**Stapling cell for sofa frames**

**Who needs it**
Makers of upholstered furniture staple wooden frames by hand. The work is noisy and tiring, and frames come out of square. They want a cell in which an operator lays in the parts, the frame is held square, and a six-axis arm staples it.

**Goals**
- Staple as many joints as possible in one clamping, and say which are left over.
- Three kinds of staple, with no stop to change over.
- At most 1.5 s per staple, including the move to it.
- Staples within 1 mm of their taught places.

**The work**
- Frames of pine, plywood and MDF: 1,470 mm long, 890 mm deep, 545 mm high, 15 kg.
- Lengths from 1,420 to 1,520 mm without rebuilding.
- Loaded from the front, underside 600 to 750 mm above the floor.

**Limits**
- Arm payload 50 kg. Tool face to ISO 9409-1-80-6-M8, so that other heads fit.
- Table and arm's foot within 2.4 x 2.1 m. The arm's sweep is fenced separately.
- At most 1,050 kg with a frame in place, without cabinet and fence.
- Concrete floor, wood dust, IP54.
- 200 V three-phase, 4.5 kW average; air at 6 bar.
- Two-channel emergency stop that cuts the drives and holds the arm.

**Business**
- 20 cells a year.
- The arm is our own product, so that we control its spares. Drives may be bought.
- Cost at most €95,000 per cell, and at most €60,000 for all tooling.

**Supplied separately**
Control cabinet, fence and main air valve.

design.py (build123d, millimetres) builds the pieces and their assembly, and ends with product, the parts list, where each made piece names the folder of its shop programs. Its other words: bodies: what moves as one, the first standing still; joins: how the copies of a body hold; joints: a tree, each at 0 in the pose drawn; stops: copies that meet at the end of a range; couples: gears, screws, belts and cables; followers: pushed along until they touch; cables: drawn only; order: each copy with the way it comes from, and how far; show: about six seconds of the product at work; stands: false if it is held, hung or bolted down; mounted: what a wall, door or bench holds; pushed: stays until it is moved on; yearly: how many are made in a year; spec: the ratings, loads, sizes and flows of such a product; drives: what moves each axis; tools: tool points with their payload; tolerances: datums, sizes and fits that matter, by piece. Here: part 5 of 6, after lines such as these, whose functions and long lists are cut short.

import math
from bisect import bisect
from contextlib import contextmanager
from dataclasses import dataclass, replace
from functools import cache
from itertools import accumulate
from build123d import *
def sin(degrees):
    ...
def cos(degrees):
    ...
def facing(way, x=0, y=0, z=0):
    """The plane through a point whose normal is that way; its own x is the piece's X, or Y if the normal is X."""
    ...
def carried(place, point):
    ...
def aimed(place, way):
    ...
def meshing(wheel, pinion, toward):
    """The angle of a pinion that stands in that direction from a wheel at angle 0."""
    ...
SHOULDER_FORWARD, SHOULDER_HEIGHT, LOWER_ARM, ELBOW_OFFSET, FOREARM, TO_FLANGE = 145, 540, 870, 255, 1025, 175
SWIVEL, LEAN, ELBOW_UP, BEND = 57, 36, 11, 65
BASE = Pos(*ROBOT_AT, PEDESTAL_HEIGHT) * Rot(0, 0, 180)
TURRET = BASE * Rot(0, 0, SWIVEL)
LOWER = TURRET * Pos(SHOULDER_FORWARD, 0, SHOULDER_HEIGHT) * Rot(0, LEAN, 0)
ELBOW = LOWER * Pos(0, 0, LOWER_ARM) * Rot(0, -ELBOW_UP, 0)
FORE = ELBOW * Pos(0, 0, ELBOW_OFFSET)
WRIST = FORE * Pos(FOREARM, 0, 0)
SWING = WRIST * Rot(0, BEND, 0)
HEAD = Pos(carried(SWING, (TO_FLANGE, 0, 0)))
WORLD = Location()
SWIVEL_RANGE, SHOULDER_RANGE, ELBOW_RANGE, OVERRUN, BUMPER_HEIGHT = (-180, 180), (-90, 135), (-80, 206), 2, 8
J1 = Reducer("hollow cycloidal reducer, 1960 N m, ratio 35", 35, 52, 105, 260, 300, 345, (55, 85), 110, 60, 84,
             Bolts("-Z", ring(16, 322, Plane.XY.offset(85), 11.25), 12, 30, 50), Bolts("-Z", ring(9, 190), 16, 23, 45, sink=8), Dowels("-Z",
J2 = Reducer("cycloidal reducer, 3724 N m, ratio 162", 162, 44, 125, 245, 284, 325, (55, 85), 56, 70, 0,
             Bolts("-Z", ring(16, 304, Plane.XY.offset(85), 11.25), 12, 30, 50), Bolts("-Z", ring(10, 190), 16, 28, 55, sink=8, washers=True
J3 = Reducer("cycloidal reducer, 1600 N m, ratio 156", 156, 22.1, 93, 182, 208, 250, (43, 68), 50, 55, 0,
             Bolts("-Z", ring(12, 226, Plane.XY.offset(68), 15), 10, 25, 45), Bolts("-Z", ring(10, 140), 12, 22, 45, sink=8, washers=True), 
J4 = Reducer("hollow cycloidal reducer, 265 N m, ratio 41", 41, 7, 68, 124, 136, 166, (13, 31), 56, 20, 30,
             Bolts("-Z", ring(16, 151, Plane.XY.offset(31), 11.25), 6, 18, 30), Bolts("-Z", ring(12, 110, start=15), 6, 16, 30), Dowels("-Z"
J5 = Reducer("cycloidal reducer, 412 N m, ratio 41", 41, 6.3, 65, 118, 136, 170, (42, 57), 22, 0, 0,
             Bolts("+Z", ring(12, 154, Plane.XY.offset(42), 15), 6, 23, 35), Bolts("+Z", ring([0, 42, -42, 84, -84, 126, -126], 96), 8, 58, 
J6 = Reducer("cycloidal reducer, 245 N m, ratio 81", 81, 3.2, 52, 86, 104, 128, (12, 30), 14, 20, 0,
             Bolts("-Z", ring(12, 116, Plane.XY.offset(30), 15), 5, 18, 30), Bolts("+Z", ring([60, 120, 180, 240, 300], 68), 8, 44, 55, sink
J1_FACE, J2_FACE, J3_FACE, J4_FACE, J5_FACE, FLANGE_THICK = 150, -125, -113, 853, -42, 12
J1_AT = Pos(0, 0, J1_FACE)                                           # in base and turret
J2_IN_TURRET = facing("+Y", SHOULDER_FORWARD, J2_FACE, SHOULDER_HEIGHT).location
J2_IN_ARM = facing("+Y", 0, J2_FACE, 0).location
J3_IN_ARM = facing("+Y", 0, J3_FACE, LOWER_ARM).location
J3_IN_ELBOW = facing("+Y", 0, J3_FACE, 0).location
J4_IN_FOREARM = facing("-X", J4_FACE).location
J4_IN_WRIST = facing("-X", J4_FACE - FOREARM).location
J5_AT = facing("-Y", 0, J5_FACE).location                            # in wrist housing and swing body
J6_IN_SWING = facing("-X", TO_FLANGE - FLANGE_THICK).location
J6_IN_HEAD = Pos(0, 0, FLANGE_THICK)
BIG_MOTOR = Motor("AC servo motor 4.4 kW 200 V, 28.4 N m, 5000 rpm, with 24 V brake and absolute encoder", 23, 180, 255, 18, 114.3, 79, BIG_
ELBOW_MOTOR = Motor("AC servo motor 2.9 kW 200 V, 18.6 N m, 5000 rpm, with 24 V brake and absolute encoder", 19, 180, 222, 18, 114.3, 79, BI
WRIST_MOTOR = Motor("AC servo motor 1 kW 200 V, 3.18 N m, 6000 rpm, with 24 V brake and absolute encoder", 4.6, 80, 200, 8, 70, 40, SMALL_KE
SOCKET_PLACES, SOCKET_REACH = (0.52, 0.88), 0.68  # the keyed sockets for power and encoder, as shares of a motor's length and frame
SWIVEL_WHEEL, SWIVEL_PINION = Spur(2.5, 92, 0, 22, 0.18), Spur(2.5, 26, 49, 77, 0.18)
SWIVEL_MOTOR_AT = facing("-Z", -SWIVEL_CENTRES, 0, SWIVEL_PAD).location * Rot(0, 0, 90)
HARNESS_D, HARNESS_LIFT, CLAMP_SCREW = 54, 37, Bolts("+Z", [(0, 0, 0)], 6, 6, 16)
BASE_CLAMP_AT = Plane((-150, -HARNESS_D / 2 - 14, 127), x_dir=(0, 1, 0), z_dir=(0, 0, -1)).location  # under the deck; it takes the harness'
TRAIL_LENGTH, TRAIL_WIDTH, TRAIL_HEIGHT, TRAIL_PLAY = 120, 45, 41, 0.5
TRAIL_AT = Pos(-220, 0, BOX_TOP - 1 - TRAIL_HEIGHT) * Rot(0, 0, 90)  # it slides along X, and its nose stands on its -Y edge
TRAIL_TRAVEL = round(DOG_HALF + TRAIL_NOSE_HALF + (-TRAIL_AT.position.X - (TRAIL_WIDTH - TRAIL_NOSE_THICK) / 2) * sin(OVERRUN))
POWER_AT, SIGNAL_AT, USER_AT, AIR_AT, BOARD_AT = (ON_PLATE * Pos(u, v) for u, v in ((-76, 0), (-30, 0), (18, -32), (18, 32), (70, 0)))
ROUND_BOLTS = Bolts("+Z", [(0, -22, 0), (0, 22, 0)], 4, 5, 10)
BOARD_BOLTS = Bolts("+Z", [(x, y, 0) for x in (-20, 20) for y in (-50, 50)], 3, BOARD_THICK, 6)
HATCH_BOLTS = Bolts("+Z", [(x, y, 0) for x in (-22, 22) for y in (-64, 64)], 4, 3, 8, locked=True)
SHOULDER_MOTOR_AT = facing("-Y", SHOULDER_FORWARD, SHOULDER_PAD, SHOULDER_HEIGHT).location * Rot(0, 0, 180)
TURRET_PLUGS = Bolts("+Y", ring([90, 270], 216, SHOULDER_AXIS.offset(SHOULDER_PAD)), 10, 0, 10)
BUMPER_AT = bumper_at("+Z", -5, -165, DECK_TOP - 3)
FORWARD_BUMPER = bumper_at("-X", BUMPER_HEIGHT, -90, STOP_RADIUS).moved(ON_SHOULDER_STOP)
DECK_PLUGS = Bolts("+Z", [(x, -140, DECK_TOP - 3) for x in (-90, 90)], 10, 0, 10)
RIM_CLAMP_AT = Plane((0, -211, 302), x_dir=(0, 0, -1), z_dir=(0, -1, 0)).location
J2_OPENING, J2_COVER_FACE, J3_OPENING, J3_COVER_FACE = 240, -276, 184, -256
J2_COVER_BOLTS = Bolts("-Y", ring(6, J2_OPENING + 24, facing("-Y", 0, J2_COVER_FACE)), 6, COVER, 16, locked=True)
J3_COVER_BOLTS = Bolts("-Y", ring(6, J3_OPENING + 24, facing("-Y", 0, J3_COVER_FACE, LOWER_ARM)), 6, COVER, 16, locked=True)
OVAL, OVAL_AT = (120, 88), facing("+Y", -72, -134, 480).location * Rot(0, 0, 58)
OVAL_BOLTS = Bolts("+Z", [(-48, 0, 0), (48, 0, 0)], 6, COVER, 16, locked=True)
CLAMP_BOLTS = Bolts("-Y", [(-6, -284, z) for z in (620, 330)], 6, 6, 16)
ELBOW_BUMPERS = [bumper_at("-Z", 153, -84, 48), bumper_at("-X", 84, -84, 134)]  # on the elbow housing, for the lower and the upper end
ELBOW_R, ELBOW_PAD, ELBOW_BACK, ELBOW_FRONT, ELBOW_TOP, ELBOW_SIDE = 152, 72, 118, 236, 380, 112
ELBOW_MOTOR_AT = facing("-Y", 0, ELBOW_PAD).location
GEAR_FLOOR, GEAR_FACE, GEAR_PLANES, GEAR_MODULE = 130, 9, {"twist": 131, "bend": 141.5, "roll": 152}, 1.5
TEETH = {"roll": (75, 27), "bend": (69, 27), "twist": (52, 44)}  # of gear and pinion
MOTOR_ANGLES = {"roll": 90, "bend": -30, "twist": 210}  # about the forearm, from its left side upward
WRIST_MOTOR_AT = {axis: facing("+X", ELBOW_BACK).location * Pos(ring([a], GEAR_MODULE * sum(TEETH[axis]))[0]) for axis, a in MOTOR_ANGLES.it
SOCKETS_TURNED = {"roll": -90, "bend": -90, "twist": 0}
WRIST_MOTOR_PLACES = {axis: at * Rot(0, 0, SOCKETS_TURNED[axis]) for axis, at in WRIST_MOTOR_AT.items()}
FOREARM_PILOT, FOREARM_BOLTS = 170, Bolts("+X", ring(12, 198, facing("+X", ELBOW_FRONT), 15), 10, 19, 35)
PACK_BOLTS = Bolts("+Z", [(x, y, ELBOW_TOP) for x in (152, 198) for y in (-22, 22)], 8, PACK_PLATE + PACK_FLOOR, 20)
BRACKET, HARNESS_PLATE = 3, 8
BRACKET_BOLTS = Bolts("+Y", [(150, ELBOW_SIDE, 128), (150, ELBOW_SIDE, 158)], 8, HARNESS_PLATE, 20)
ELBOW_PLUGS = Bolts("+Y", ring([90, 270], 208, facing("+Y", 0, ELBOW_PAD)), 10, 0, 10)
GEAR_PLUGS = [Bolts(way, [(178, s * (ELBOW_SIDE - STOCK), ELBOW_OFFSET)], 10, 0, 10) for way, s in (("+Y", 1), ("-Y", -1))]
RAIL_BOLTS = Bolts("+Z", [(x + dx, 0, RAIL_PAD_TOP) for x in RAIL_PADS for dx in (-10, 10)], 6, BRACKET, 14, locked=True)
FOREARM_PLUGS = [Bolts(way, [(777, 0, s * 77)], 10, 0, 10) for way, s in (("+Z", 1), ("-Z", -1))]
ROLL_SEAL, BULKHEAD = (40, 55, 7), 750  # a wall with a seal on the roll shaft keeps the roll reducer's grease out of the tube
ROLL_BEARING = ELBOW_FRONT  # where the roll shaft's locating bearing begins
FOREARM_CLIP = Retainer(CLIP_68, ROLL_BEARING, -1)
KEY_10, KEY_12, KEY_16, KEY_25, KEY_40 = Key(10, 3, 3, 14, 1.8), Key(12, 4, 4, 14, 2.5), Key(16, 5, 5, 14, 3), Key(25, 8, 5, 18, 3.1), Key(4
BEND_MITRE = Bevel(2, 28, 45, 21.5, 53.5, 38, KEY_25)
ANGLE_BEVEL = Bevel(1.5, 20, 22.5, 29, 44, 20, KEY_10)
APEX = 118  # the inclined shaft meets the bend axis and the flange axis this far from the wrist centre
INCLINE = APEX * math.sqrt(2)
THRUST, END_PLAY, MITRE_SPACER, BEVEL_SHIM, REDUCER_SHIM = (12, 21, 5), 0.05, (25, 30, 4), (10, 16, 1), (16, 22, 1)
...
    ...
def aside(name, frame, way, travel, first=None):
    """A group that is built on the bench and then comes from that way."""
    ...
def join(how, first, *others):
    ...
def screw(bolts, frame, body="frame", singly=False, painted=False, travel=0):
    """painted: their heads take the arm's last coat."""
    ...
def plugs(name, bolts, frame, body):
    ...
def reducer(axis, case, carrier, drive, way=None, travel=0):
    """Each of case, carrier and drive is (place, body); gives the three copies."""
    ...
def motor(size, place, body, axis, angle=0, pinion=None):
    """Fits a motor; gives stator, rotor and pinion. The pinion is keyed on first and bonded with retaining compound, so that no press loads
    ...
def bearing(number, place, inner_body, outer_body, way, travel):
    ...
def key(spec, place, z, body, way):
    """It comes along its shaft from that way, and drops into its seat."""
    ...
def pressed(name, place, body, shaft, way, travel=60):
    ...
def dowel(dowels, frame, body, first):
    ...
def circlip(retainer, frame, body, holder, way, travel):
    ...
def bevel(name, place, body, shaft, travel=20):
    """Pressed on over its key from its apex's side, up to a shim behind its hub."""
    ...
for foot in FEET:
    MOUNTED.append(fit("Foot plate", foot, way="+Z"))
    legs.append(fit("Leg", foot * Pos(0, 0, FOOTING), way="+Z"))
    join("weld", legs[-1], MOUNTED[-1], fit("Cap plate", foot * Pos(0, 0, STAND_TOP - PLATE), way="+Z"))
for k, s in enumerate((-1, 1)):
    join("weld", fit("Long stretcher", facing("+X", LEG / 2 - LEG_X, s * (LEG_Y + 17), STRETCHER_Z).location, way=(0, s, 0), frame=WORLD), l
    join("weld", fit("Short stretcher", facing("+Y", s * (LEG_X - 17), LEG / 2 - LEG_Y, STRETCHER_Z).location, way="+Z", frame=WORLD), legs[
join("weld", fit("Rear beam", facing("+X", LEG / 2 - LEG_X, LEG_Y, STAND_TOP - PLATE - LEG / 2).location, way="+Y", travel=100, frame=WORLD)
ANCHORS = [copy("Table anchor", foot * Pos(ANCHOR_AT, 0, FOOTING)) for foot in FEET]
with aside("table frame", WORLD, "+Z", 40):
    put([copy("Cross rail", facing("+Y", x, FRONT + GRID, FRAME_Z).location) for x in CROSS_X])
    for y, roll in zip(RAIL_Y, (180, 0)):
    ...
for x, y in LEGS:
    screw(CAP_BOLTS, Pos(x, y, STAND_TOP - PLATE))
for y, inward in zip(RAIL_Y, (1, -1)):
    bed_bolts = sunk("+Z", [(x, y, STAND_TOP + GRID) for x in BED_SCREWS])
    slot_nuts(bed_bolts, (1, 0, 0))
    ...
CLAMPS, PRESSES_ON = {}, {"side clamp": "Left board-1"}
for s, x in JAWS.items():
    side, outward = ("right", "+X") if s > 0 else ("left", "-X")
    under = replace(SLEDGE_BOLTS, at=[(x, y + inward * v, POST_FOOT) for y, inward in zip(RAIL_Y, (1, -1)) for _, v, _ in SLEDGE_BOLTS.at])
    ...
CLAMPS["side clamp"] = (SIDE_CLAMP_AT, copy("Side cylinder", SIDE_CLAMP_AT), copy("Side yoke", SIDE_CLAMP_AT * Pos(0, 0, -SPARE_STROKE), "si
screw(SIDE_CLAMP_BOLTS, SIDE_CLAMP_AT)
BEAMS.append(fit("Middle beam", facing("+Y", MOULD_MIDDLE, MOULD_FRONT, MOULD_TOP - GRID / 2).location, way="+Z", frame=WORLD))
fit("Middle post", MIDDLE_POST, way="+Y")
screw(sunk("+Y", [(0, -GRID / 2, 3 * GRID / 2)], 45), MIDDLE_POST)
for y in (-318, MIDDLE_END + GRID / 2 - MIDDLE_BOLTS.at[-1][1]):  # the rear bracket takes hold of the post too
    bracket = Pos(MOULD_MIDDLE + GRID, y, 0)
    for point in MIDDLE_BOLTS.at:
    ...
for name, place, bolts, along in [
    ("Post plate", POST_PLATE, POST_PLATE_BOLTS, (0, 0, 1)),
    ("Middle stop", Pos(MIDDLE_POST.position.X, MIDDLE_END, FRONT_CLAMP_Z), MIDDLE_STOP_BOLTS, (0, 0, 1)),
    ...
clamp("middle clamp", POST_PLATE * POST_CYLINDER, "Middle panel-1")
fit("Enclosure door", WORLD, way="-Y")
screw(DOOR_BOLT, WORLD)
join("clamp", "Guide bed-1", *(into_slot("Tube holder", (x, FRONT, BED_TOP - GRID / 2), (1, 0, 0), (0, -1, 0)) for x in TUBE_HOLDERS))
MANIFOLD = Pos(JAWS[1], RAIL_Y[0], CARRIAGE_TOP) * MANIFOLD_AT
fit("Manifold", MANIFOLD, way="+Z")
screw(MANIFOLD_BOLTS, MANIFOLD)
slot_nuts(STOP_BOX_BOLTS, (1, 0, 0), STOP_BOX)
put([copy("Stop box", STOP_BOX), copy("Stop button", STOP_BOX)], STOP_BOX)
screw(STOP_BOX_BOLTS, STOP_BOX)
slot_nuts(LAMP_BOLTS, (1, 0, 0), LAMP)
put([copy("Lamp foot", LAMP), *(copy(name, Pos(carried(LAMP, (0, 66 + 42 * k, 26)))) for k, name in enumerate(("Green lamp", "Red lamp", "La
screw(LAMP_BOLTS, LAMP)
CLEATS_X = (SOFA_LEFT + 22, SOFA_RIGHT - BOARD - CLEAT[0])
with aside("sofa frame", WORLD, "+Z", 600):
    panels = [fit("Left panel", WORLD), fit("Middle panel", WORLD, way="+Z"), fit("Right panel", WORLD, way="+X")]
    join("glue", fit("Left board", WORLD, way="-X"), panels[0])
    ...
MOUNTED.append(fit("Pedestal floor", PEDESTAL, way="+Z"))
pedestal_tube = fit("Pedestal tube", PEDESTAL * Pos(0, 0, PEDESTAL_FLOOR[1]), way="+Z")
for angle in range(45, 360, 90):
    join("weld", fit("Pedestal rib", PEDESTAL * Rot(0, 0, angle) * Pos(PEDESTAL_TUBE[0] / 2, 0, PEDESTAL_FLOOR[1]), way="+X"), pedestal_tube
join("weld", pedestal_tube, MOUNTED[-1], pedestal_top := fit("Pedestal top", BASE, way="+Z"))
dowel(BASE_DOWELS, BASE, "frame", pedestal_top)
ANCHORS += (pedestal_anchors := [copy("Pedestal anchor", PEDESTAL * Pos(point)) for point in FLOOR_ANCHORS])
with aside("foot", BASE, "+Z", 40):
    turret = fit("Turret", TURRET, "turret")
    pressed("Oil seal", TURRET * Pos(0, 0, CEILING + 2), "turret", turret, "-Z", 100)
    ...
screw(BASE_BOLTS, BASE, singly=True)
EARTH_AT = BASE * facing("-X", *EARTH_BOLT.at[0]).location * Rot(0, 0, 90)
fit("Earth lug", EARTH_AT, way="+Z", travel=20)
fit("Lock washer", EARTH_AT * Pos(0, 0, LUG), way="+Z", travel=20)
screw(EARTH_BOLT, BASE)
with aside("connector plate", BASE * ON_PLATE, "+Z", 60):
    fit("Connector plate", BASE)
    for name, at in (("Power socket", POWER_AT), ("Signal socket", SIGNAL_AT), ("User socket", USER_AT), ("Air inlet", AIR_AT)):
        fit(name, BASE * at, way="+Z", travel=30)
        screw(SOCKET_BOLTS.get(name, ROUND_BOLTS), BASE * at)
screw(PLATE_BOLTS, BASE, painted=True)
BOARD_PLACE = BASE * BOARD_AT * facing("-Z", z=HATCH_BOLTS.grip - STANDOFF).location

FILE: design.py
with aside("battery cover", BASE * BOARD_AT, "+Z", 60):
    battery_cover = fit("Battery cover", BASE * BOARD_AT)
    for point in BOARD_BOLTS.at:
        pressed("Standoff", BASE * BOARD_AT * facing("-Z", *point[:2], HATCH_BOLTS.grip).location, "frame", battery_cover, "-Z", 16)
    fit("Battery board", BOARD_PLACE, way="+Z")
    screw(BOARD_BOLTS, BOARD_PLACE)
screw(HATCH_BOLTS, BASE * BOARD_AT)
SWIVEL_MOTOR = motor("Main", TURRET * SWIVEL_MOTOR_AT, "turret", "swivel", pinion="Swivel pinion")
for bumper in (BUMPER_AT, FORWARD_BUMPER):
    plugs("Bumper", bumper, TURRET, "turret")
plugs("Grease plug", DECK_PLUGS, TURRET, "turret")
fit("Conduit clamp", TURRET * RIM_CLAMP_AT, "turret", "+Z", 20)
screw(CLAMP_SCREW, TURRET * RIM_CLAMP_AT, "turret")

# ---- Shoulder and lower arm
SHOULDER_UNIT = reducer("Shoulder", (TURRET * J2_IN_TURRET, "turret"), (LOWER * J2_IN_ARM, "lower arm"), (TURRET * J2_IN_TURRET, "shoulder rotor"), "-Z", 220)
screw(J2.case_bolts, TURRET * J2_IN_TURRET, "turret", painted=True)
plugs("Grease plug", TURRET_PLUGS, TURRET, "turret")
SHOULDER_MOTOR = motor("Main", TURRET * SHOULDER_MOTOR_AT, "turret", "shoulder", 180)
fit("Lower arm", LOWER, "lower arm", "-Y", 40)
screw(J2.carrier_bolts, LOWER * J2_IN_ARM, "lower arm")

# ---- Elbow
with aside("elbow", ELBOW, "+Y", 40):
    fit("Elbow housing", ELBOW, "upper arm")
    for bumper in ELBOW_BUMPERS:
        plugs("Bumper", bumper, ELBOW, "upper arm")
    ELBOW_UNIT = reducer("Elbow", (ELBOW * J3_IN_ELBOW, "upper arm"), (LOWER * J3_IN_ARM, "lower arm"), (ELBOW * J3_IN_ELBOW, "elbow rotor"), "-Z", 190)
    screw(J3.case_bolts, ELBOW * J3_IN_ELBOW, "upper arm", painted=True)
    for plug in (ELBOW_PLUGS, *GEAR_PLUGS):
        plugs("Grease plug", plug, ELBOW, "upper arm")
    ELBOW_DRIVE = motor("Elbow", ELBOW * ELBOW_MOTOR_AT, "upper arm", "elbow")
screw(J3.carrier_bolts, LOWER * J3_IN_ARM, "lower arm")
for name, bolts, place in (("Shoulder cover", J2_COVER_BOLTS, facing("-Y", 0, J2_COVER_FACE).location), ("Elbow cover", J3_COVER_BOLTS, facing("-Y", 0, J3_COVER_FACE, LOWER_ARM).location)):
    fit(name, LOWER * place, "lower arm", "+Z", 20)
    screw(bolts, LOWER, "lower arm", painted=True)
fit("Oval cover", LOWER * OVAL_AT, "lower arm", "+Z", 30)
screw(OVAL_BOLTS, LOWER * OVAL_AT, "lower arm", painted=True)
ARM_CLAMPS = [LOWER * facing("-Y", *point).location for point in CLAMP_BOLTS.at]
for place in ARM_CLAMPS:
    fit("Conduit clamp", place, "lower arm", "+Z", 20)
    screw(CLAMP_SCREW, place, "lower arm")

# ---- Forearm and wrist
ALONG, NECK = FORE * facing("+X").location, WRIST * facing("+X").location
HALF_TOOTH = 180 / ANGLE_BEVEL.teeth
CROSS = WRIST * ON_BEND_AXIS
BEND_INPUT = WRIST * J5_AT * Rot(0, 0, 180 / BEND_MITRE.teeth)
TWIST_INPUT = SWING * J6_IN_SWING * Rot(0, 0, -BEND)
IDLER = SWING * INCLINED * Rot(0, 0, -BEND - HALF_TOOTH)  # the bend has turned the inclined shaft against the cross shaft
GEAR_OF, MESH = {}, {}


def cartridge(name, place, housing, housing_place, body, seats, retainer):
    """A short shaft with its two bearings, in a housing, behind a circlip. Gives shaft and housing.
    The housing stands on the press. An anvil through its far bore backs the first inner ring while the shaft goes in, and the second bearing is pressed on both its rings."""
    shell = fit(housing, housing_place, body)
    rings = [bearing("6001", place * Pos(0, 0, seats[0]), name.lower(), body, "+Z", 90)]
    shaft = fit(name, place, name.lower(), "+Z", 110)
    rings.append(bearing("6001", place * Pos(0, 0, seats[1]), name.lower(), body, "+Z", 50))
    for inner, outer in rings:
        join("press", inner, shaft)
        join("press", outer, shell)
    circlip(retainer, place, body, shell, "+Z", 24)
    return shaft, shell

with aside("forearm", FORE, "+X", 140):
    forearm = fit("Forearm", FORE, "upper arm")
    for plug in FOREARM_PLUGS:
        plugs("Grease plug", plug, FORE, "upper arm")
    pressed("Roll seal", ALONG * Pos(0, 0, BULKHEAD - ROLL_SEAL[2]), "upper arm", forearm, "+Z", 90)
    with aside("roll drive", FORE, "+X", 700):
        roll_shaft = fit("Roll shaft", ALONG, "roll shaft")
        pressed("Large needle bearing", ALONG * Pos(0, 0, NEEDLES["roll"][0]), "roll shaft", roll_shaft, "-Z", 20)
        key(KEY_40, ALONG, SHAFT_KEYS["roll"][1], "roll shaft", "+Z")
        ROLL_UNIT = reducer("Roll", (FORE * J4_IN_FOREARM, "upper arm"), (WRIST * J4_IN_WRIST, "wrist"), (FORE * J4_IN_FOREARM, "roll shaft"), "-Z", 60)
    screw(J4.case_bolts, FORE * J4_IN_FOREARM, "upper arm", painted=True)
    circlip(SHAFT_CLIPS["roll"][1], ALONG, "roll shaft", roll_shaft, "-Z", 80)
    inner, outer = bearing("6008", ALONG * Pos(0, 0, ROLL_BEARING), "roll shaft", "upper arm", "-Z", 80)
    join("press", inner, roll_shaft)
    join("press", outer, forearm)
    circlip(FOREARM_CLIP, ALONG, "upper arm", forearm, "-Z", 70)
    fit("Roll spacer", ALONG * Pos(0, 0, HUB_SEATS["roll"][1]), "roll shaft", "-Z", 70)
    with aside("wrist", WRIST, "+X", 760):
        wrist_housing = fit("Wrist housing", WRIST, "wrist")
        for plug in WRIST_PLUGS:
            plugs("Grease plug", plug, WRIST, "wrist")
        with aside("swing body", SWING, "+X", 170):
            swing_body = fit("Swing body", SWING, "swing")
            pressed("Bend seal", SWING * ON_BEND_AXIS * Pos(0, 0, BEND_SEAL_FROM), "swing", swing_body, "+Z", 50)
        with aside("cross shaft", WRIST, "+Y", 100):
            cross_shaft, cross_sleeve = cartridge("Cross shaft", CROSS, "Cross sleeve", WRIST * ON_BEND_AXIS, "wrist", CROSS_BEARINGS, CROSS_CLIP)
            join("press", bearing("6811", CROSS * Pos(0, 0, PIVOT_FROM), "wrist", "swing", "+Z", 60)[0], cross_sleeve)
            fit("Pivot cap", WRIST * ON_BEND_AXIS, "wrist", "+Z", 45)
            MESH["cross"] = [bevel("Angle bevel", CROSS * Pos(0, 0, APEX) * Rot(180, 0, 0), "cross shaft", cross_shaft)]
        screw(SLEEVE_BOLTS, WRIST * ON_BEND_AXIS, "wrist")
        cross_mitre = bevel("Cross mitre", CROSS, "cross shaft", cross_shaft, 130)
        with aside("wrist shafts", WRIST, "-X", 190):
            bend_shaft = fit("Bend shaft", ALONG, "bend shaft")
            pressed("Steady bush", ALONG * Pos(0, 0, STEADY_AT), "bend shaft", bend_shaft, "-Z", 440)
            for z, way in zip(NEEDLES["bend"], ("-Z", "+Z")):
                pressed("Small needle bearing", ALONG * Pos(0, 0, z), "bend shaft", bend_shaft, way, 16)
            circlip(SHAFT_CLIPS["bend"][2], ALONG, "bend shaft", bend_shaft, "+Z", 45)
            with aside("neck sleeve", NECK, "-Z", 840):
                neck_sleeve = fit("Neck sleeve", NECK, "wrist")
                pressed("Large needle bearing", NECK * Pos(0, 0, NECK_NEEDLE), "wrist", neck_sleeve, "-Z", 20)
            inner, outer = bearing("3905", NECK * Pos(0, 0, BEND_BEARING), "bend shaft", "wrist", "+Z", 50)
            join("press", inner, bend_shaft)
            join("press", outer, neck_sleeve)
            circlip(NECK_CLIP, NECK, "wrist", neck_sleeve, "+Z", 30)
            fit("Mitre spacer", NECK * Pos(0, 0, NECK_CLIP.z), "bend shaft", "+Z", 30)
            key(KEY_25, ALONG, SHAFT_KEYS["bend"][1], "bend shaft", "+Z")
            MESH["bend"] = [pressed("Bend mitre", WRIST * facing("-X").location, "bend shaft", bend_shaft, "-Z", 30)]
            with aside("twist shaft", ALONG, "+Z", 900):
                twist_shaft = fit("Twist shaft", ALONG, "twist shaft")
                fit("Thrust bearing", ALONG * Pos(0, 0, TWIST_HUBS[1] - THRUST[2]), "twist shaft", "+Z", 28)
                key(KEY_12, ALONG, SHAFT_KEYS["twist"][1], "twist shaft", "+Z")
                MESH["twist"] = [pressed("Twist mitre", WRIST * facing("-X").location, "twist shaft", twist_shaft, "-Z", 22), cross_mitre]
                circlip(SHAFT_CLIPS["twist"][1], ALONG, "twist shaft", twist_shaft, "+Z", 6)
        with aside("bend reducer", WRIST, "-Y", 90):
            BEND_UNIT = reducer("Bend", (SWING * J5_AT, "swing"), (WRIST * J5_AT, "wrist"), (BEND_INPUT, "bend input"))
            MESH["bend"].append(bevel("Bend reducer mitre", BEND_INPUT * Pos(0, 0, J5_FACE), "bend input", BEND_UNIT[2], 25))
        screw(J5.carrier_bolts, WRIST * J5_AT, "wrist")
        fit("Bend cover", SWING * J5_AT * Pos(0, 0, J5.flange[1]), "swing", "+Z", 20)
        screw(J5.case_bolts, SWING * J5_AT, "swing", painted=True)
        with aside("twist reducer", SWING, "+X", 80):
            TWIST_UNIT = reducer("Twist", (SWING * J6_IN_SWING, "swing"), (HEAD * J6_IN_HEAD, "head"), (TWIST_INPUT, "twist input"))
            with aside("tool flange", HEAD, "-Z", 20):
                dowel(TOOL_DOWEL, HEAD, "head", fit("Tool flange", HEAD, "head"))
            screw(J6.carrier_bolts, HEAD * J6_IN_HEAD, "head")
            fit("Bevel shim", TWIST_INPUT * Pos(0, 0, J6_APEX + ANGLE_BEVEL.toe - BEVEL_SHIM[2]), "twist input", "+Z", 20)
            key(KEY_10, TWIST_INPUT, J6_APEX + ANGLE_BEVEL.key_at(), "twist input", "+Z")
            MESH["input"] = [fit("Angle bevel", TWIST_INPUT * Pos(0, 0, J6_APEX), "twist input", "+Z", 20)]
            fit("End washer", TWIST_INPUT * Pos(END_BOLT.at[0]), "twist input", "+Z", 10)
            screw(END_BOLT, TWIST_INPUT, "twist input")
        screw(J6.case_bolts, SWING * J6_IN_SWING, "swing", painted=True)
        dowel(IDLER_DOWELS, SWING, "swing", swing_body)
        with aside("inclined shaft", SWING, "+Y", 90):
            inclined_shaft, _ = cartridge("Inclined shaft", IDLER, "Idler block", SWING, "swing", IDLER_BEARINGS, IDLER_CLIP)
            MESH["cross"].append(bevel("Angle bevel", IDLER, "inclined shaft", inclined_shaft))
            MESH["input"].append(bevel("Angle bevel", IDLER * Pos(0, 0, INCLINE) * Rot(180, 0, 0), "inclined shaft", inclined_shaft))
        screw(IDLER_BOLTS, SWING, "swing")
        fit("Shield cover", SWING, "swing", "+Y", 40)
        screw(SHIELD_BOLTS, SWING, "swing", painted=True)
        for plug in (SHIELD_PLUG, SWING_PLUG):
            plugs("Grease plug", plug, SWING, "swing")
    screw(J4.carrier_bolts, WRIST * J4_IN_WRIST, "wrist", singly=True, painted=True)
    circlip(SHAFT_CLIPS["bend"][1], ALONG, "bend shaft", bend_shaft, "-Z", 50)
    fit("Thrust bearing", ALONG * Pos(0, 0, TWIST_HUBS[0]), "twist shaft", "-Z", 40)
    for axis, (*_, spec) in SHAFTS.items():
        key(spec, ALONG, SHAFT_KEYS[axis][0], f"{axis} shaft", "-Z")
    for axis, shaft in zip(SHAFTS, (roll_shaft, bend_shaft, twist_shaft)):
        GEAR_OF[axis] = fit(f"{axis.title()} gear", ALONG * Pos(0, 0, GEAR_PLANES[axis]), f"{axis} shaft", "-Z", 110)
        join("glue", shaft, GEAR_OF[axis])
        circlip(SHAFT_CLIPS[axis][0], ALONG, f"{axis} shaft", shaft, "-Z", 60)
screw(FOREARM_BOLTS, FORE, "upper arm", singly=True, painted=True)
WRIST_DRIVES = {}
for axis, toward in MOTOR_ANGLES.items():
    angle = meshing(WRIST_GEARS[axis], WRIST_PINIONS[axis], toward) - SOCKETS_TURNED[axis]
    WRIST_DRIVES[axis] = motor("Wrist", FORE * WRIST_MOTOR_PLACES[axis], "upper arm", axis, angle, f"{axis.title()} pinion")

# ---- The forearm package
with aside("harness bracket", ELBOW, "+Y", 40):
    fit("Harness bracket", ELBOW, "upper arm")
    fit("User socket", ELBOW * ELBOW_SOCKET, "upper arm", "+Z", 30)
    screw(ROUND_BOLTS, ELBOW * ELBOW_SOCKET, "upper arm")
    plugs("Outlet cap", SPARE_OUTLET, ELBOW, "upper arm")
    fit("Conduit end", ELBOW * HARNESS_END, "upper arm", "+Z", 20)
    screw(END_BOLTS, ELBOW * HARNESS_END, "upper arm")
screw(BRACKET_BOLTS, ELBOW, "upper arm")
join("snap", fit("Box plate", ELBOW, "upper arm", "+Z"), fit("Grommet", ELBOW * Pos(*TUBE_WAY, ELBOW_TOP), "upper arm", "+Z", 12))
fit("Valve box", ELBOW, "upper arm", "+Z")
screw(PACK_BOLTS, ELBOW, "upper arm")
fit("Valve box lid", ELBOW, "upper arm", "+Z")
screw(LID_BOLTS, ELBOW, "upper arm")
fit("Regulator rail", FORE, "upper arm", (1, 0, 0.2), 80)
screw(RAIL_BOLTS, FORE, "upper arm")
for place in REGULATORS:
    fit("Regulator", FORE * place, "upper arm", "+Y", 90)
    screw(REGULATOR_BOLTS, FORE * place, "upper arm")
for name, place, bolt in (("Conduit post", ELBOW * CONDUIT_CLAMP_AT, POST_SCREW), ("Hose clamp", FORE * HOSE_CLAMP_AT, CLAMP_SCREW)):
    fit(name, place, "upper arm", "+Z")
    screw(bolt, place, "upper arm")
fit("Nut M6", FORE * HOSE_CLAMP_AT * facing("-Z", z=-BRACKET).location, "upper arm", "+Z", 10)

# ---- The head
SLIDES = {}
with aside("head", HEAD, "-Y", 400, first=(0, 0, -9)):
    dowel(ADAPTER_DOWELS, HEAD, "head", fit("Head adapter", HEAD, "head"))
    with aside("top plate", HEAD, "-Z", 20):
        dowel(BAR_DOWELS[0], HEAD, "head", fit("Head top plate", HEAD, "head"))
    screw(ADAPTER_BOLTS, HEAD, "head")
    for s, side in ((1, "left"), (-1, "right")):
        with aside(f"{side} head bar", HEAD, "-Z", 20):
            bar = fit("Head bar", HEAD * Pos(0, s * BEAM_BOLTS.at[0][1], BAR_TOP), "head")
            dowel(replace(BAR_DOWELS[1], at=[point for point in BAR_DOWELS[1].at if s * point[1] > 0]), HEAD, "head", bar)
    with aside("head frame", HEAD, "-Z", 20):
        dowel(UPRIGHT_DOWELS, HEAD, "head", fit("Head upright", HEAD, "head"))
        fit("Head deck", HEAD, "head", "+Z")
        screw(UPRIGHT_BOLTS, HEAD, "head")
    screw(BEAM_BOLTS, HEAD, "head")
    for number, at in enumerate(STAPLERS, 1):
        name, place = f"stapler {number}", HEAD * at
        SLIDES[name] = (place, copy("Slide body", place, "head"), copy("Slide table", place, name))
        put(SLIDES[name][1:], place, "-X", 40)
        screw(SLIDE_BOLTS, place, "head")
        put([copy("Stapler", place, name), copy("Staple strip", place, name)], place, "-X", 60)
        screw(STAPLER_BOLTS, place, name)
    for name, at, bolts in (("Head valves", VALVES_AT, VALVE_BOLTS), ("Junction box", JUNCTION_AT, JUNCTION_BOLTS), ("Hose clamp", HEAD_CLAMP_AT, CLAMP_SCREW)):
        fit(name, HEAD * at, "head", "+Z")
        screw(bolts, HEAD * at, "head")
screw(TOOL_BOLTS, HEAD, "head", singly=True, travel=140)


# ================================================================ How it moves

def hinge(name, on, frame, way, moves=None, **more):
    return {"name": name, "type": "hinge", "on": on, "moves": moves or name, "at": frame.position, "axis": aimed(frame, way), **more}


def about(pose, low, high):
    return [low - pose, high - pose]


HEAD_TURN = -SWIVEL
STROKES = {**dict.fromkeys(SLIDES, SLIDE_STROKE), **{name: CLAMP_STROKE - SPARE_STROKE * (name in PRESSES_ON) for name in CLAMPS}}
# The ranges are the axes' own. As in any cell, the controller's limits keep the arm off the table and within what the outside conduits allow: swivel, shoulder and bend all of theirs,
# the elbow from -80 to 110 degrees, well past the stretched arm at 76, and roll and twist half a turn each way, which gives the head every heading
JOINTS = [
    hinge("swivel", "frame", TURRET * J1_AT, "+Z", "turret", range=about(SWIVEL, *SWIVEL_RANGE)),
    hinge("shoulder", "turret", LOWER, "+Y", "lower arm", range=about(LEAN, *SHOULDER_RANGE)),
    hinge("elbow", "lower arm", ELBOW, "-Y", "upper arm", range=about(ELBOW_UP, *ELBOW_RANGE)),
    hinge("roll", "upper arm", WRIST * J4_IN_WRIST, "-Z", "wrist", range=[-360, 360]),
    hinge("bend", "wrist", SWING, "+Y", "swing", range=about(BEND, -BEND_RANGE, BEND_RANGE)),
    hinge("twist", "swing", HEAD, "+Z", "head", range=about(HEAD_TURN, -360, 360)),
    hinge("swivel wheel", "turret", TURRET * J1_AT, "+Z"),
    hinge("swivel rotor", "turret", TURRET * SWIVEL_MOTOR_AT, "-Z"),
    hinge("shoulder rotor", "turret", LOWER, "+Y"),
    hinge("elbow rotor", "upper arm", ELBOW, "-Y"),
    hinge("roll shaft", "upper arm", FORE, "+X"),
    hinge("bend input", "swing", WRIST, "-Y"),
    hinge("bend shaft", "upper arm", WRIST, "+X"),
    hinge("twist input", "swing", SWING, "+X"),
    hinge("inclined shaft", "swing", IDLER, "+Z"),
    hinge("cross shaft", "swing", WRIST, "+Y"),
    hinge("twist shaft", "upper arm", WRIST, "+X"),
    *(hinge(f"{axis} rotor", "upper arm", FORE * at, "+Z") for axis, at in WRIST_MOTOR_AT.items()),
    *({"name": name, "type": "slide", "on": on, "moves": name, "at": carried(place, at), "axis": aimed(place, "-Z"), "range": [0, STROKES[name]]}
      for units, on, at in ((SLIDES, "head", (-10, 0, -280)), (CLAMPS, "frame", (0, 0, -30))) for name, (place, *_) in units.items()),
    {"name": "trailing stop", "type": "slide", "on": "frame", "moves": "trailing stop", "at": carried(BASE * TRAIL_AT, (0, 0, TRAIL_HEIGHT / 2)), "axis": aimed(BASE * TRAIL_AT, "+X"), "range": [-TRAIL_TRAVEL, TRAIL_TRAVEL]},
]
STOPS = [{"joint": name, "at": end, "between": [mover, PRESSES_ON[name] if name in PRESSES_ON and not end else cylinder]}
         for name, (_, cylinder, mover) in {**SLIDES, **CLAMPS}.items() for end in (0, STROKES[name])]
STOPS += [{"joint": "trailing stop", "at": end, "between": [bumper, "Base-1"]} for end, bumper in zip((TRAIL_TRAVEL, -TRAIL_TRAVEL), BODIES["trailing stop"][1:])]


def couple(follows, drive, ratio, between, **more):
    return {"follows": follows, "drive": drive, "ratio": ratio, "between": between, **more}


# The wrist is a differential: at the two mitre pairs in its centre, the bend shaft also turns with the roll, and the twist shaft with roll and bend.
# The bend reducer's case is its output, so that its input makes one turn less against the wrist than against the swing body.
COUPLES = [
    couple("swivel wheel", "swivel", -J1.ratio, [SWIVEL_UNIT[2], SWIVEL_UNIT[1]], unit=True),
    couple("swivel rotor", "swivel wheel", -SWIVEL_WHEEL.teeth / SWIVEL_PINION.teeth, [SWIVEL_MOTOR[2], "Swivel wheel-1"]),
    couple("shoulder rotor", "shoulder", J2.ratio, [SHOULDER_UNIT[2], SHOULDER_UNIT[1]], unit=True),
    couple("elbow rotor", "elbow", -J3.ratio, [ELBOW_UNIT[2], ELBOW_UNIT[1]], unit=True),
    couple("roll shaft", "roll", J4.ratio, [ROLL_UNIT[2], ROLL_UNIT[1]], unit=True),
    couple("bend input", "bend", J5.ratio, [BEND_UNIT[2], BEND_UNIT[1]], unit=True),
    couple("bend shaft", "bend input", (J5.ratio - 1) / J5.ratio, MESH["bend"]),
    couple("twist input", "twist", -J6.ratio, [TWIST_UNIT[2], TWIST_UNIT[1]], unit=True),
    couple("inclined shaft", "twist input", -1, MESH["input"][::-1]),
    couple("cross shaft", "inclined shaft", 1, MESH["cross"]),
    couple("twist shaft", "cross shaft", 1, MESH["twist"]),
    *(couple(f"{axis} rotor", f"{axis} shaft", -gear_teeth / pinion_teeth, [WRIST_DRIVES[axis][2], GEAR_OF[axis]]) for axis, (gear_teeth, pinion_teeth) in TEETH.items()),
]
# Rated: the motor's torque through its gearing (80 % of it arrives, in the wrist 75 %), or the reducer's rating if that is less. Cylinders are rated at 6 bar.
DRIVES = [
    {"joint": "swivel", "by": SWIVEL_MOTOR[:2], "rated": 1960, "peak": 4900, "speed": 180, "brake": True},
    {"joint": "shoulder", "by": SHOULDER_MOTOR, "rated": 3680, "peak": 7800, "speed": 178, "brake": True},
    {"joint": "elbow", "by": ELBOW_DRIVE, "rated": 1600, "peak": 3200, "speed": 178, "brake": True},
    {"joint": "roll", "by": WRIST_DRIVES["roll"][:2], "rated": 250, "peak": 620, "speed": 250, "brake": True},
    {"joint": "bend", "by": WRIST_DRIVES["bend"][:2], "rated": 243, "peak": 610, "speed": 250, "brake": True, "with": "roll"},
    {"joint": "twist", "by": WRIST_DRIVES["twist"][:2], "rated": 195, "peak": 490, "speed": 360, "brake": True, "with": "bend"},
    *({"joint": name, "by": pair, "rated": 260, "peak": 290, "speed": 400} for name, (_, *pair) in SLIDES.items()),
    *({"joint": name, "by": pair, "rated": 340 if name == "side clamp" else 410, "peak": 377 if name == "side clamp" else 450, "speed": 200} for name, (_, *pair) in CLAMPS.items()),
]


def reaching(x, y, z, heading=0):
    """The joint values that hold the first stapler's nose upright at a point, the head turned by heading."""
    nose = aimed(Rot(0, 0, heading), (offset := STAPLERS[0].position + Vector(NOSE_X, 0, NOSE - TO_FLANGE))) * offset.length
    wrist = Vector(x, y, z) - nose - BASE.position
    swivel = math.degrees(math.atan2(-wrist.Y, -wrist.X))
    out, up, fore = math.hypot(wrist.X, wrist.Y) - SHOULDER_FORWARD, wrist.Z - SHOULDER_HEIGHT, math.hypot(FOREARM, ELBOW_OFFSET)
    span = math.hypot(out, up)
    lean = math.degrees(math.atan2(out, up) - math.acos((LOWER_ARM**2 + span**2 - fore**2) / (2 * LOWER_ARM * span)))
    dip = math.degrees(math.atan2(LOWER_ARM * cos(lean) - up, out - LOWER_ARM * sin(lean)) + math.atan2(ELBOW_OFFSET, FOREARM))
    values = {"swivel": swivel - SWIVEL, "shoulder": lean - LEAN, "elbow": lean - dip - ELBOW_UP, "bend": 90 - dip - BEND, "twist": heading - swivel + SWIVEL}
    return {joint: round(value, 3) for joint, value in values.items()}


def stapling(x, y, top, seconds, heading=0):
    """Goes over a point, sets the nose down on the wood, fires, and lifts it."""
    lift = SLIDE_STROKE - 5
    return [{"move": reaching(x, y, top + lift, heading), "seconds": seconds}, {"move": {"stapler 1": lift}, "seconds": 0.1}, {"move": {"stapler 1": 0}, "seconds": 0.1}]


# The clamps close on the frame; the arm staples the front seat rail to its two cleats, with the magazine clear of the spring clips, and the top rail to the three panels.
RAIL_MIDDLE, RAIL_FACE = sum(corner[0] for corner in SLATS["top"]) / 4, SLATS["top"][-1][1]
PANELS_X = (SOFA_LEFT + MIDDLE_PANEL / 2, MOULD_MIDDLE, SOFA_RIGHT - BOARD / 2)
SEAT_X, SEAT_Y, SEAT_TOP = [x + CLEAT[0] / 2 for x in CLEATS_X], SEAT_RAILS["front"][0] + CLEAT[1] / 2, SEAT_RAILS["front"][1]
SHOW = [
    {"move": {**reaching(-800, -420, 900), **{name: STROKES[name] for name in CLAMPS}}, "seconds": 0.3},
    {"move": dict.fromkeys(CLAMPS, 0), "seconds": 0.2},
    *stapling(SEAT_X[0], SEAT_Y, SEAT_TOP, 0.3),
    {"move": reaching(MOULD_MIDDLE, SEAT_Y, 900, 45), "seconds": 0.5},
    *stapling(SEAT_X[1], SEAT_Y, SEAT_TOP, 0.5, 90),
    {"move": {**reaching(400, -50, 1420, 60), "roll": 35}, "seconds": 0.7},
    {"move": {**reaching(PANELS_X[2], 300, 1340), "roll": 0}, "seconds": 0.5},
    *(step for x, seconds in zip(PANELS_X[::-1], (0.3, 0.5, 0.5)) for step in stapling(x, RAIL_MIDDLE, RAIL_FACE, seconds)),
    {"move": reaching(-850, 0, 1300), "seconds": 0.3},
    {"move": reaching(-790, -440, 1000), "seconds": 0.4},
    {"move": dict.fromkeys(("swivel", "shoulder", "elbow", "bend", "twist"), 0), "seconds": 0.3},
]

# ================================================================ Cables and air tubes

# The controller stands in a cabinet of its own with the main switch, breaker and 24 V fuses, and is left out; the arm's cables end at the base's sockets.
# 200 V three-phase, six amplifiers in the cabinet, through the power socket: swivel and shoulder motor 32 A rated, 56 and 68 A peak, on 6 mm2 and 70 A poles; elbow motor 24 A rated,
#   33 A peak, on 4 mm2 and 40 A poles; each wrist motor 6 A rated, 15 A peak, on 1.5 mm2 and 16 A poles. Each motor's cable has its earth and the two cores of its brake (24 V, 1 A,
#   from the cabinet's brake board, by way of the signal socket). Each amplifier limits its motor's current and trips on overload. The socket's earth contact has a lead to the base's own earth screw.
# 5 V 1 A, the cabinet's servo board, through the signal socket: one shielded cable to each motor's encoder. Its two backup cores go to the battery board.
# 3.6 V, a lithium cell on the battery board, through 100 ohms and a diode each: keeps the six encoders counting while the cabinet is off. A 0.47 F capacitor bridges a quarter hour for a change of cell.
# 24 V 2.7 A and fieldbus, through the user sockets on base and elbow: the module in the valve box, and from there the head's valves and the junction box of its slide and magazine sensors.
# Air, 6 bar, through the air inlet to the valve box. One line goes on to the head's valves, which work the slides and the triggers; three go through a regulator each to a stapler.
# 24 V 2 A and fieldbus, from the cabinet to the table's enclosure: start and selector switches, signal tower, and the valve block of the five clamps and two rests.
# The stop button's two channels go to the safety relay in the enclosure, which opens the cabinet's contactors: the drives go dead and the brakes close.
# The cell's fence, its door switch and the valve that vents the air on a stop lie outside what is drawn

CABLES = []
RUBBER, SOOTY, AIR_BLUE, BEIGE, GREY, EARTH = "black rubber", "#2a1c12 plastic", "#1d86d8 plastic", "#dcc08a plastic", "#77726a plastic", "#7fae2a plastic"


def on(body, frame, *points):
    return [(body, carried(frame, point)) for point in points]


def headings(route):
    """At each point, along the circle through it and its neighbours."""
    steps = [(b - a) / (b - a).length**2 for (_, a), (_, b) in zip(route, route[1:])]
    return [(a + b).normalized() for a, b in zip(steps[:1] + steps, steps + steps[-1:])]


def lane(route, radius, angle):
    """A route beside the given one, as a cable lies in a bundle."""
    side, beside = Vector(0.1, 1, 0.2), []
    for (body, point), way in zip(route, headings(route)):
        side = (side - way * side.dot(way)).normalized()
        beside.append((body, point + (side * cos(angle) + way.cross(side) * sin(angle)) * radius))
    return beside


def cable(d, finish, *stretches):
    route = [stop for stretch in stretches for stop in stretch]
    CABLES.append({"d": d, "finish": finish, "through": [[body, point, way] for (body, point), way in zip(route, headings(route))]})


def through_clamp(body, place, d, way, lift=0):
    """The two points of a conduit that runs through its holder, along the holder's Y or against it."""
    return on(body, place, *((d / 2 + 14, y * way, d / 2 + 6 + lift) for y in (-28, 28)))


def into_socket(body, place, spec, which):
    """The last points of a cable that is plugged into a motor: which is 0 for power and brake, 1 for the encoder."""
    z, mouth = -SOCKET_PLACES[which] * spec.length, SOCKET_REACH * spec.frame
    return on(body, place, (0, mouth + 0.16 * spec.frame, z), (0, mouth, z))


# ---- The arm's harness: from the holder in the base up the swivel's centre, where its lines lie loose beside each other and wind as the turret turns; out under the shoulder,
# round the turret's rim below the lower arm's sweep, and up that arm in a conduit, which has a loop of 1250 at the shoulder and one of 1380 at the elbow
THROUGH_BASE = (on("frame", BASE, (-232, 0, 64)) + through_clamp("frame", BASE * BASE_CLAMP_AT, HARNESS_D, 1, HARNESS_LIFT) + on("frame", BASE, (-64, 0, 65), (-14, 0, 108), (0, 0, 165), (0, 0, 235))
                + on("turret", TURRET, (0, 0, 300), (-2, -10, 345)))
TO_RIM = on("turret", TURRET, (10, -60, 376), (70, -92, 362), (150, -90, 352), (215, -88, 336), (248, -116, 280), (205, -195, 246), (112, -240, 252))
SHOULDER_LOOP = (on("turret", TURRET, (-135, -275, 260), (-225, -365, 280), (-250, -515, 385), (-155, -580, 500), (-55, -565, 560))
                 + on("lower arm", LOWER, (-115, -515, -20), (-50, -440, 60), (5, -360, 160)))
ELBOW_LOOP = (on("lower arm", LOWER, (40, -350, 750), (-5, -440, 840), (-80, -545, 870))
              + on("upper arm", ELBOW, (-185, -600, 40), (-340, -570, 110), (-390, -425, 215), (-310, -285, 260), (-195, -190, 240)))
CONDUIT = (through_clamp("turret", TURRET * RIM_CLAMP_AT, HARNESS_D, -1) + SHOULDER_LOOP + [stop for place in ARM_CLAMPS[::-1] for stop in through_clamp("lower arm", place, HARNESS_D, 1)]
           + ELBOW_LOOP + on("upper arm", ELBOW * HARNESS_END, *(Vector(END_RING) + (0, 0, z) for z in (28, -14))))
TO_BOX = (on("upper arm", ELBOW, (-242, -192, 270), (-238, -104, 306), (-222, -34, 358), (-166, 16, 418)) + through_clamp("upper arm", ELBOW * CONDUIT_CLAMP_AT, CONDUIT_D, -1, CONDUIT_LIFT)
          + on("upper arm", ELBOW, *((x, *GLANDS["conduit"][1][1:]) for x in (100, PACK_BOX[0] + 4))))
cable(HARNESS_D, SOOTY, CONDUIT)
cable(CONDUIT_D, SOOTY, ELBOW_LOOP[-2:-1], TO_BOX)  # the branch that takes the air to the valve box
TRUNK = THROUGH_BASE + TO_RIM + CONDUIT
POWER_D, ENCODER_D = {BIG_MOTOR: 16.5, ELBOW_MOTOR: 15, WRIST_MOTOR: 11.5}, 6  # with the user cable and the air tube they fill 41 % of the conduit
FEEDS = {  # for each motor: body, place, size, the frame of its own points; then for power and for the encoder: its lane in the bundle, and its own points after it
    "swivel": ("turret", TURRET * SWIVEL_MOTOR_AT, BIG_MOTOR, TURRET,
               ((19, 174), [(-12, -58, 390), (-70, -96, 405), (-140, -103, 414), (-294, -103, 388), (-348, -98, 422), (-362, -46, 466)]), ((6, 45), [(-8, -66, 390), (-50, -95, 424), (-120, -103, 452), (-220, -102, 490), (-320, -60, 560)])),
    "shoulder": ("turret", TURRET * SHOULDER_MOTOR_AT, BIG_MOTOR, TURRET,
                 ((19, 227), [(8, 18, 328), (18, 76, 392), (40, 158, 376), (76, 212, 346), (110, 232, 348)]), ((23, 145), [(30, 44, 384), (70, 150, 372), (72, 225, 368), (110, 315, 352)])),
    "elbow": ("upper arm", ELBOW * ELBOW_MOTOR_AT, ELBOW_MOTOR, ELBOW,
              ((13, 352), [(-106, 72, 220), (-72, 124, 228), (-28, 166, 208)]), ((17, 290), [(-112, 80, 222), (-90, 150, 238), (-42, 224, 228)])),
    "roll": ("upper arm", FORE * WRIST_MOTOR_PLACES["roll"], WRIST_MOTOR, ELBOW,
             ((15, 52), [(-112, 72, 230), (-84, 138, 280), (-30, 168, 320), (12, 126, 331)]), ((18, 82), [(-118, 62, 236), (-108, 108, 290), (-74, 110, 328)])),
    "bend": ("upper arm", FORE * WRIST_MOTOR_PLACES["bend"], WRIST_MOTOR, ELBOW,
             ((5, 152), [(-114, 78, 226), (-96, 136, 242), (-52, 180, 240), (-4, 170, 226)]), ((11, 95), [(-128, 72, 228), (-124, 124, 244), (-84, 158, 234)])),
    "twist": ("upper arm", FORE * WRIST_MOTOR_PLACES["twist"], WRIST_MOTOR, ELBOW,
              ((8, 280), [(-112, 66, 240), (-98, 56, 292), (-98, -16, 324), (-56, -66, 344), (-4, -68, 330)]), ((18, 102), [(-112, 48, 236), (-96, 26, 278), (-80, -36, 316)])),
}
for k, (axis, (body, place, spec, frame, *lines)) in enumerate(FEEDS.items()):
    shared = {"swivel": len(THROUGH_BASE), "shoulder": len(THROUGH_BASE) - 1}.get(axis)
    kinds = ((POWER_AT, POWER_D[spec], 17 * k - 42, BEIGE if axis == "elbow" else RUBBER), (SIGNAL_AT, ENCODER_D, 13 * k - 32, BEIGE if axis == "roll" else RUBBER))
    for which, ((socket, d, pin, finish), (offset, own)) in enumerate(zip(kinds, lines)):
        cable(d, finish, on("frame", BASE * socket, (0, pin, -22), (0, pin, -40)), lane(TRUNK, *offset)[:shared], on(body, frame, *own), into_socket(body, place, spec, which))
cable(7, GREY, on("frame", BASE * USER_AT, (0, 0, -14), (0, 0, -50)), lane(TRUNK, 17, 267), on("upper arm", ELBOW, (-84, 54, 188), (-28, 52, 168), (38, 46, 152)), on("upper arm", ELBOW * ELBOW_SOCKET, (0, 0, -30), (0, 0, -14)))
cable(10, AIR_BLUE, on("frame", BASE * AIR_AT, (0, 0, -14), (0, 0, -50)), lane(TRUNK, 16, 129)[:-3], TO_BOX, on("upper arm", ELBOW, (180, 38, 444), (225, 70, 426)))
cable(5, GREY, on("frame", BASE * SIGNAL_AT, (12, 30, -22), (14, 32, -70), (50, 44, -125), (108, 40, -132), (134, 20, -104)),
      on("frame", BOARD_PLACE, (-12, 0, 40), (-12, 0, 8)))  # long enough for the board to come out
cable(5, EARTH, on("frame", BASE * POWER_AT, (11, 48, -22), (11, 48, -45), (40, 50, -62), (74, 52, -50), (82, 52, -22), (66, 52, -12)), on("frame", EARTH_AT, (0, -24, 3)))

# ---- The forearm package, and the hose to the head
cable(12, BEIGE, on("upper arm", ELBOW, (185, 180, 430), (120, 180, 446), (52, 178, 425), (45, 175, 350), (105, 172, 285), (122, 194, 205), (96, 195, 146)), on("upper arm", ELBOW * ELBOW_SOCKET, (0, 0, 45), (0, 0, 12)))
# Between its holders the hose is 1560 long, twice their greatest distance; its spare length stands out behind the forearm
HOSE = (on("upper arm", ELBOW, (PACK_BOX[1] - 4, -54, 420), (340, -54, 420)) + on("upper arm", FORE, (468, -26, 140), (590, -6, 114)) + through_clamp("upper arm", FORE * HOSE_CLAMP_AT, HOSE_D, 1)
        + on("upper arm", FORE, (740, -190, 45), (675, -315, 15), (640, -480, 5), (795, -570, -5), (905, -425, -25), (885, -235, -75))
        + on("head", HEAD, (10, 185, 10), (25, 165, -105), (-25, 155, -190)) + through_clamp("head", HEAD * HEAD_CLAMP_AT, HOSE_D, 1))
cable(HOSE_D, RUBBER, HOSE)


def through_window(k):
    """The way of one of the lines that pass the upright's window and the gap between two slides, from the valves' side."""
    y, z = 33 + 9 * (k % 2), -198 - 8 * (k // 2)
    return on("head", HEAD, (-80, y, z), (-118, y, z), (-226, y, z))


for n, (d, finish) in enumerate(((6, GREY), (8, AIR_BLUE))):  # 24 V with the fieldbus, and air, from the valve box to the head's valves
    cable(d, finish, on("upper arm", ELBOW, (215 + 20 * n, 70, 422), (220 + 20 * n, 10, 422), (258, -48, 420)), lane(HOSE, 7.5, 72 * n), on("head", HEAD, (-215, 152, -226 - 8 * n), (-268, 100, -232 - 8 * n)),
          through_window(12 + n)[:0:-1], on("head", HEAD, (-96, 32 + 14 * n, -254), (-88, 14 + 20 * n, -284), (-88, 10 + 20 * n, -313)))
for k, (place, at) in enumerate(zip(REGULATORS, STAPLERS)):
    x, y, stapler, between = place.position.X, 108 + 9 * k, f"stapler {k + 1}", (at.position.Y + 38) / 2
    cable(8, AIR_BLUE, on("upper arm", ELBOW, (185, 125, 425), (115, 125, 426 + 4 * k), (72, y + 2, 418), (TUBE_WAY[0], y, 384), (80, y + 12, 350), (160, y + 20, 352), (285, y, 364)),
          on("upper arm", FORE, (322, y - 8, 128), *[(345, y - 12, 165), (420, y - 22, 182), (500, y - 30, 184)][:k + 1 if k else 0], (x - 72, 52, 172), (x - 42, 34, 160)))
    cable(8, AIR_BLUE, on("upper arm", FORE, (x + 42, 34, 160), (x + 60, 26, 159), (x + 72, -4 - 3 * (2 - k), 150), *[(x + 112, -26, 142), (650, -40, 150)][:2 - k], (722, -96, 124)),
          lane(HOSE, 7.5, 144 + 72 * k)[6:], on("head", HEAD, (-225, 158, -238), (-292 + 10 * k, (at.position.Y + 158) / 2, -275)), on(stapler, HEAD * at, (-150, 10, -330), (-114, 0, STAPLER_PORTS[1])))
    for n, z in enumerate(SLIDE_PORTS):  # two tubes from a 5/2 valve to the slide's cylinder
        fitting, loop = (20 * n - 10, VALVE_ROWS[k]), -88 + 30 * k + 12 * n
        cable(6, AIR_BLUE, on("head", HEAD * VALVES_AT, (*fitting, 52), (fitting[0] - 8, fitting[1] + 8, 74)), on("head", HEAD, (-42, loop / 2, -262), (-72, loop, -205), (-84, loop + 22, -158 - 8 * k), (-62, 14 + 8 * n, -172 - 8 * k)),
              through_window(2 * k + n), on("head", HEAD, (-254, between + 24, -186 - 6 * n)), on("head", HEAD * at, (-104, 58, z), (-64, 60, z), (-46, 46, z)))
    cable(6, RUBBER, on("head", HEAD * VALVES_AT, (10, VALVE_ROWS[k + 3], 52), (12, VALVE_ROWS[k + 3] + 8, 76)), on("head", HEAD, (-30, 36, -300), (-46, 42, -240)), through_window(9 + k),
          on("head", HEAD, (-272, between, -238)), on(stapler, HEAD * at, (-146, 4, -276), (-114, 0, STAPLER_PORTS[0])))  # from a 3/2 valve to the trigger
    cable(5, GREY, on("head", HEAD * JUNCTION_AT, (18 * k - 18, 53, 12), (18 * k - 18, 90, 12)), on("head", HEAD, (-92, -50 + 12 * k, -190), (-74, -5 + 6 * k, -176 - 8 * k), (-60, 28, -205 - 6 * k)), through_window(6 + k),
          on("head", HEAD, (-266, between, -205)), on("head", HEAD * at, (-108, 10, -168), (-76, 10, -165)))  # to the two sensors on the slide's cylinder
    cable(4, RUBBER, on("head", HEAD * at, (-76, -10, -170), (-104, -12, -176), (-132, -16, -250)), on(stapler, HEAD * at, (-122, -18, -350), (-134, -16, -408), (-180, -14, -412), MAGAZINE_SENSOR))  # and on to the magazine's
cable(6, RUBBER, on("head", HEAD, (-86, -78, -405), (-86, -70, -426), (-86, -38, -443), (-86, -5, -443)))  # from the junction box to the valves' node

# ---- The table
ALONG_RAIL = [(-315, -405, 526), (-220, -405, 534), (-122, -405, 524), (40, -405, 526), (176, -405, 526), (260, -405, 520), (378, -405, 526), (486, -405, 532), (608, -405, 527), (776, -409, 524), (884, -407, 526)]
ROUND_CORNER = [(938, -400, 530), (948, -340, 512), (900, -230, 494), (896, -78, 494), (896, 112, 494)]


def from_manifold(port, side=-1):
    """Out of a fitting, and down over the edge of the sledge plate."""
    x = MANIFOLD_PORTS[port]
    return on("frame", MANIFOLD, *((x, side * y, z) for y, z in (((28, 22), (66, 20), (92, 0), (96, -24)) if side < 0 else ((28, 22), (60, 18), (110, -14)))))


def into_clamp(name, port=-66):
    """Straight into its fitting; a rest has a swivel elbow, which takes the tube from below."""
    ending = ((CYLINDER_HALF + 4, 0, port - 36), (CYLINDER_HALF + 4, 0, port - 5)) if "rest" in name else ((CYLINDER_HALF + 32, 0, port), (CYLINDER_HALF + 8, 0, port))
    return on("frame", CLAMPS[name][0], *ending)


cable(6, AIR_BLUE, from_manifold(0), on("frame", WORLD, *((x, y - 3, z + 7) for x, y, z in ALONG_RAIL[8::-1]), (-391, -410, 475), (-469, -412, 402), (-568, -412, 429), (-622, -412, 532), (-660, -432, 610)), into_clamp("left front clamp"))
cable(6, AIR_BLUE, from_manifold(1), on("frame", WORLD, (560, -412, 524), (420, -412, 520), (313, -410, 495), (245, -408, 478), (250, -412, 512), (340, -414, 536), (368, -430, 600)), into_clamp("right front clamp"))
cable(6, AIR_BLUE, from_manifold(2), on("frame", WORLD, *((x, y - 6, z) for x, y, z in ALONG_RAIL[8::-1]), (-600, -410, 540), (-780, -405, 610), (-930, -400, 800), (-1010, -360, 830)),
      on("frame", SIDE_CLAMP_AT, (0, 100, SIDE_PORTS[1]), (0, 74, SIDE_PORTS[1])))
cable(6, AIR_BLUE, from_manifold(3, 1), on("frame", WORLD, (626, -175, 514), (480, -250, 510), (-100, -262, 506), (-670, -262, 506), (-880, -258, 512), (-1020, -240, 560), (-1062, -215, 660)),
      on("frame", SIDE_CLAMP_AT, (0, 104, SIDE_PORTS[0]), (0, 74, SIDE_PORTS[0])))
cable(8, AIR_BLUE, from_manifold(3), on("frame", WORLD, *ALONG_RAIL[9:], *ROUND_CORNER, (902, 165, 400), (904, 95, 250), (905, -20, 180), (905, -200, 222), (905, -370, 320), (912, -385, 425), (908, -290, 474),
                                        (904, 0, 480), (898, 400, 486), (898, 640, 440), (890, 720, 150), (880, 820, 4)))  # from the shop's air line, its spare length hung in a loop
TEE = (-880, 532, 810)
for name, port, way in (("right rest", 2, [(644, 120, 520), (655, 150, 596), (640, 265, 622), (668, 405, 590), (636, 440, 680), (634, 480, 860), (580, 545, 950), (480, 525, 1015)]),
                        ("middle clamp", 1, [(600, 200, 500), (400, 420, 505), (0, 500, 520), (-70, 520, 700), (-60, 500, 950)]),
                        ("left rest", 0, [(590, 220, 506), (300, 400, 510), (0, 415, 508), (-300, 420, 508), (-540, 460, 516), (-620, 525, 620), (-780, 550, 700), (-866, 540, 745), TEE, (-872, 530, 960), (-835, 524, 1030)])):
    cable(6, AIR_BLUE, from_manifold(port, 1), on("frame", WORLD, (624 + 8 * port, -100, 520), *way), into_clamp(name))
cable(6, AIR_BLUE, on("frame", WORLD, TEE, (-904, 516, 840), (-922, 486, 885)), into_clamp("rear clamp"))  # from a T-piece in the left rest's tube
UNDER = [(x, ENCLOSURE[2] + 35, ENCLOSURE[4]) for x in ENCLOSURE_GLANDS]


def from_enclosure(gland, *points):
    x, y, z = UNDER[gland]
    return on("frame", WORLD, (x + 20 * (gland == 0), y + 8, z + 50), (x, y, z), (x, y, z - 20), *points)


cable(8, GREY, from_enclosure(0, (416, -365, 216), (480, -355, 208), (530, -310, 240), (560, -270, 330), (400, -280, 420), (235, -360, 436), (160, -372, 412), (125, -377, 402)))  # selector switches
cable(8, RUBBER, from_enclosure(1, (540, -362, 205), (620, -372, 180), (725, -372, 240), (772, -378, 336), (784, -420, 410), (786, -425, 438)))  # stop button
cable(10, RUBBER, from_enclosure(2, (580, -385, 200), (720, -400, 215), (850, -410, 330), (898, -370, 336), (916, -200, 244), (916, -20, 200), (912, 70, 290), (902, 130, 430),
                                  (900, 400, 440), (900, 640, 330), (900, 780, 60), (900, 900, 5)))  # from the cabinet
cable(5, GREY, from_enclosure(3, (600, -385, 250), (640, -415, 340), (655, -420, 420), (680, -418, 446)))  # start switch
cable(5, RUBBER, from_enclosure(3, (585, -300, 250), (610, -270, 400), (625, -270, 540), (670, -270, 590), (680, -276, 598), (694, -302, 604)))  # valve block
cable(5, RUBBER, from_enclosure(3, (590, -290, 240), (605, -100, 400), (600, 200, 458), (600, 370, 458), (615, 470, 434), (700, 600, 436), (750, 632, 490), (752, 626, 527)))  # signal tower

if __name__ == "__main__":
    assembly = Compound(children=[
        PLACES["Base"][0] * make_base(),  # Base-1
        PLACES["Turret"][0] * make_turret(),  # Turret-1
        PLACES["Lower arm"][0] * make_lower_arm(),  # Lower arm-1
        PLACES["Elbow housing"][0] * make_elbow_housing(),  # Elbow housing-1
        PLACES["Forearm"][0] * make_forearm(),  # Forearm-1
        PLACES["Wrist housing"][0] * make_wrist_housing(),  # Wrist housing-1
        PLACES["Swing body"][0] * make_swing_body(),  # Swing body-1
        PLACES["Shield cover"][0] * make_shield_cover(),  # Shield cover-1
        PLACES["Swivel wheel"][0] * make_swivel_wheel(),  # Swivel wheel-1
        PLACES["Swivel pinion"][0] * make_swivel_pinion(),  # Swivel pinion-1
        PLACES["Roll gear"][0] * make_roll_gear(),  # Roll gear-1
        PLACES["Bend gear"][0] * make_bend_gear(),  # Bend gear-1
        PLACES["Twist gear"][0] * make_twist_gear(),  # Twist gear-1
        PLACES["Roll pinion"][0] * make_roll_pinion(),  # Roll pinion-1
        PLACES["Bend pinion"][0] * make_bend_pinion(),  # Bend pinion-1
        PLACES["Twist pinion"][0] * make_twist_pinion(),  # Twist pinion-1
        PLACES["Roll shaft"][0] * make_roll_shaft(),  # Roll shaft-1
        PLACES["Bend shaft"][0] * make_bend_shaft(),  # Bend shaft-1
        PLACES["Twist shaft"][0] * make_twist_shaft(),  # Twist shaft-1
        PLACES["Cross shaft"][0] * make_cross_shaft(),  # Cross shaft-1
        PLACES["Inclined shaft"][0] * make_inclined_shaft(),  # Inclined shaft-1
        PLACES["Cross sleeve"][0] * make_cross_sleeve(),  # Cross sleeve-1
        PLACES["Harness tube"][0] * make_harness_tube(),  # Harness tube-1
        PLACES["Tool flange"][0] * make_tool_flange(),  # Tool flange-1
        PLACES["Neck sleeve"][0] * make_neck_sleeve(),  # Neck sleeve-1
        PLACES["Idler block"][0] * make_idler_block(),  # Idler block-1
        PLACES["Pivot cap"][0] * make_pivot_cap(),  # Pivot cap-1
        PLACES["Bend cover"][0] * make_bend_cover(),  # Bend cover-1
        PLACES["Shoulder cover"][0] * make_shoulder_cover(),  # Shoulder cover-1
        PLACES["Elbow cover"][0] * make_elbow_cover(),  # Elbow cover-1
        PLACES["Oval cover"][0] * make_oval_cover(),  # Oval cover-1
        PLACES["Connector plate"][0] * make_connector_plate(),  # Connector plate-1
        PLACES["Battery cover"][0] * make_battery_cover(),  # Battery cover-1
        PLACES["Battery board"][0] * make_battery_board(),  # Battery board-1
        PLACES["Box plate"][0] * make_box_plate(),  # Box plate-1
        PLACES["Regulator rail"][0] * make_regulator_rail(),  # Regulator rail-1
        PLACES["Harness bracket"][0] * make_harness_bracket(),  # Harness bracket-1
        PLACES["Head adapter"][0] * make_head_adapter(),  # Head adapter-1
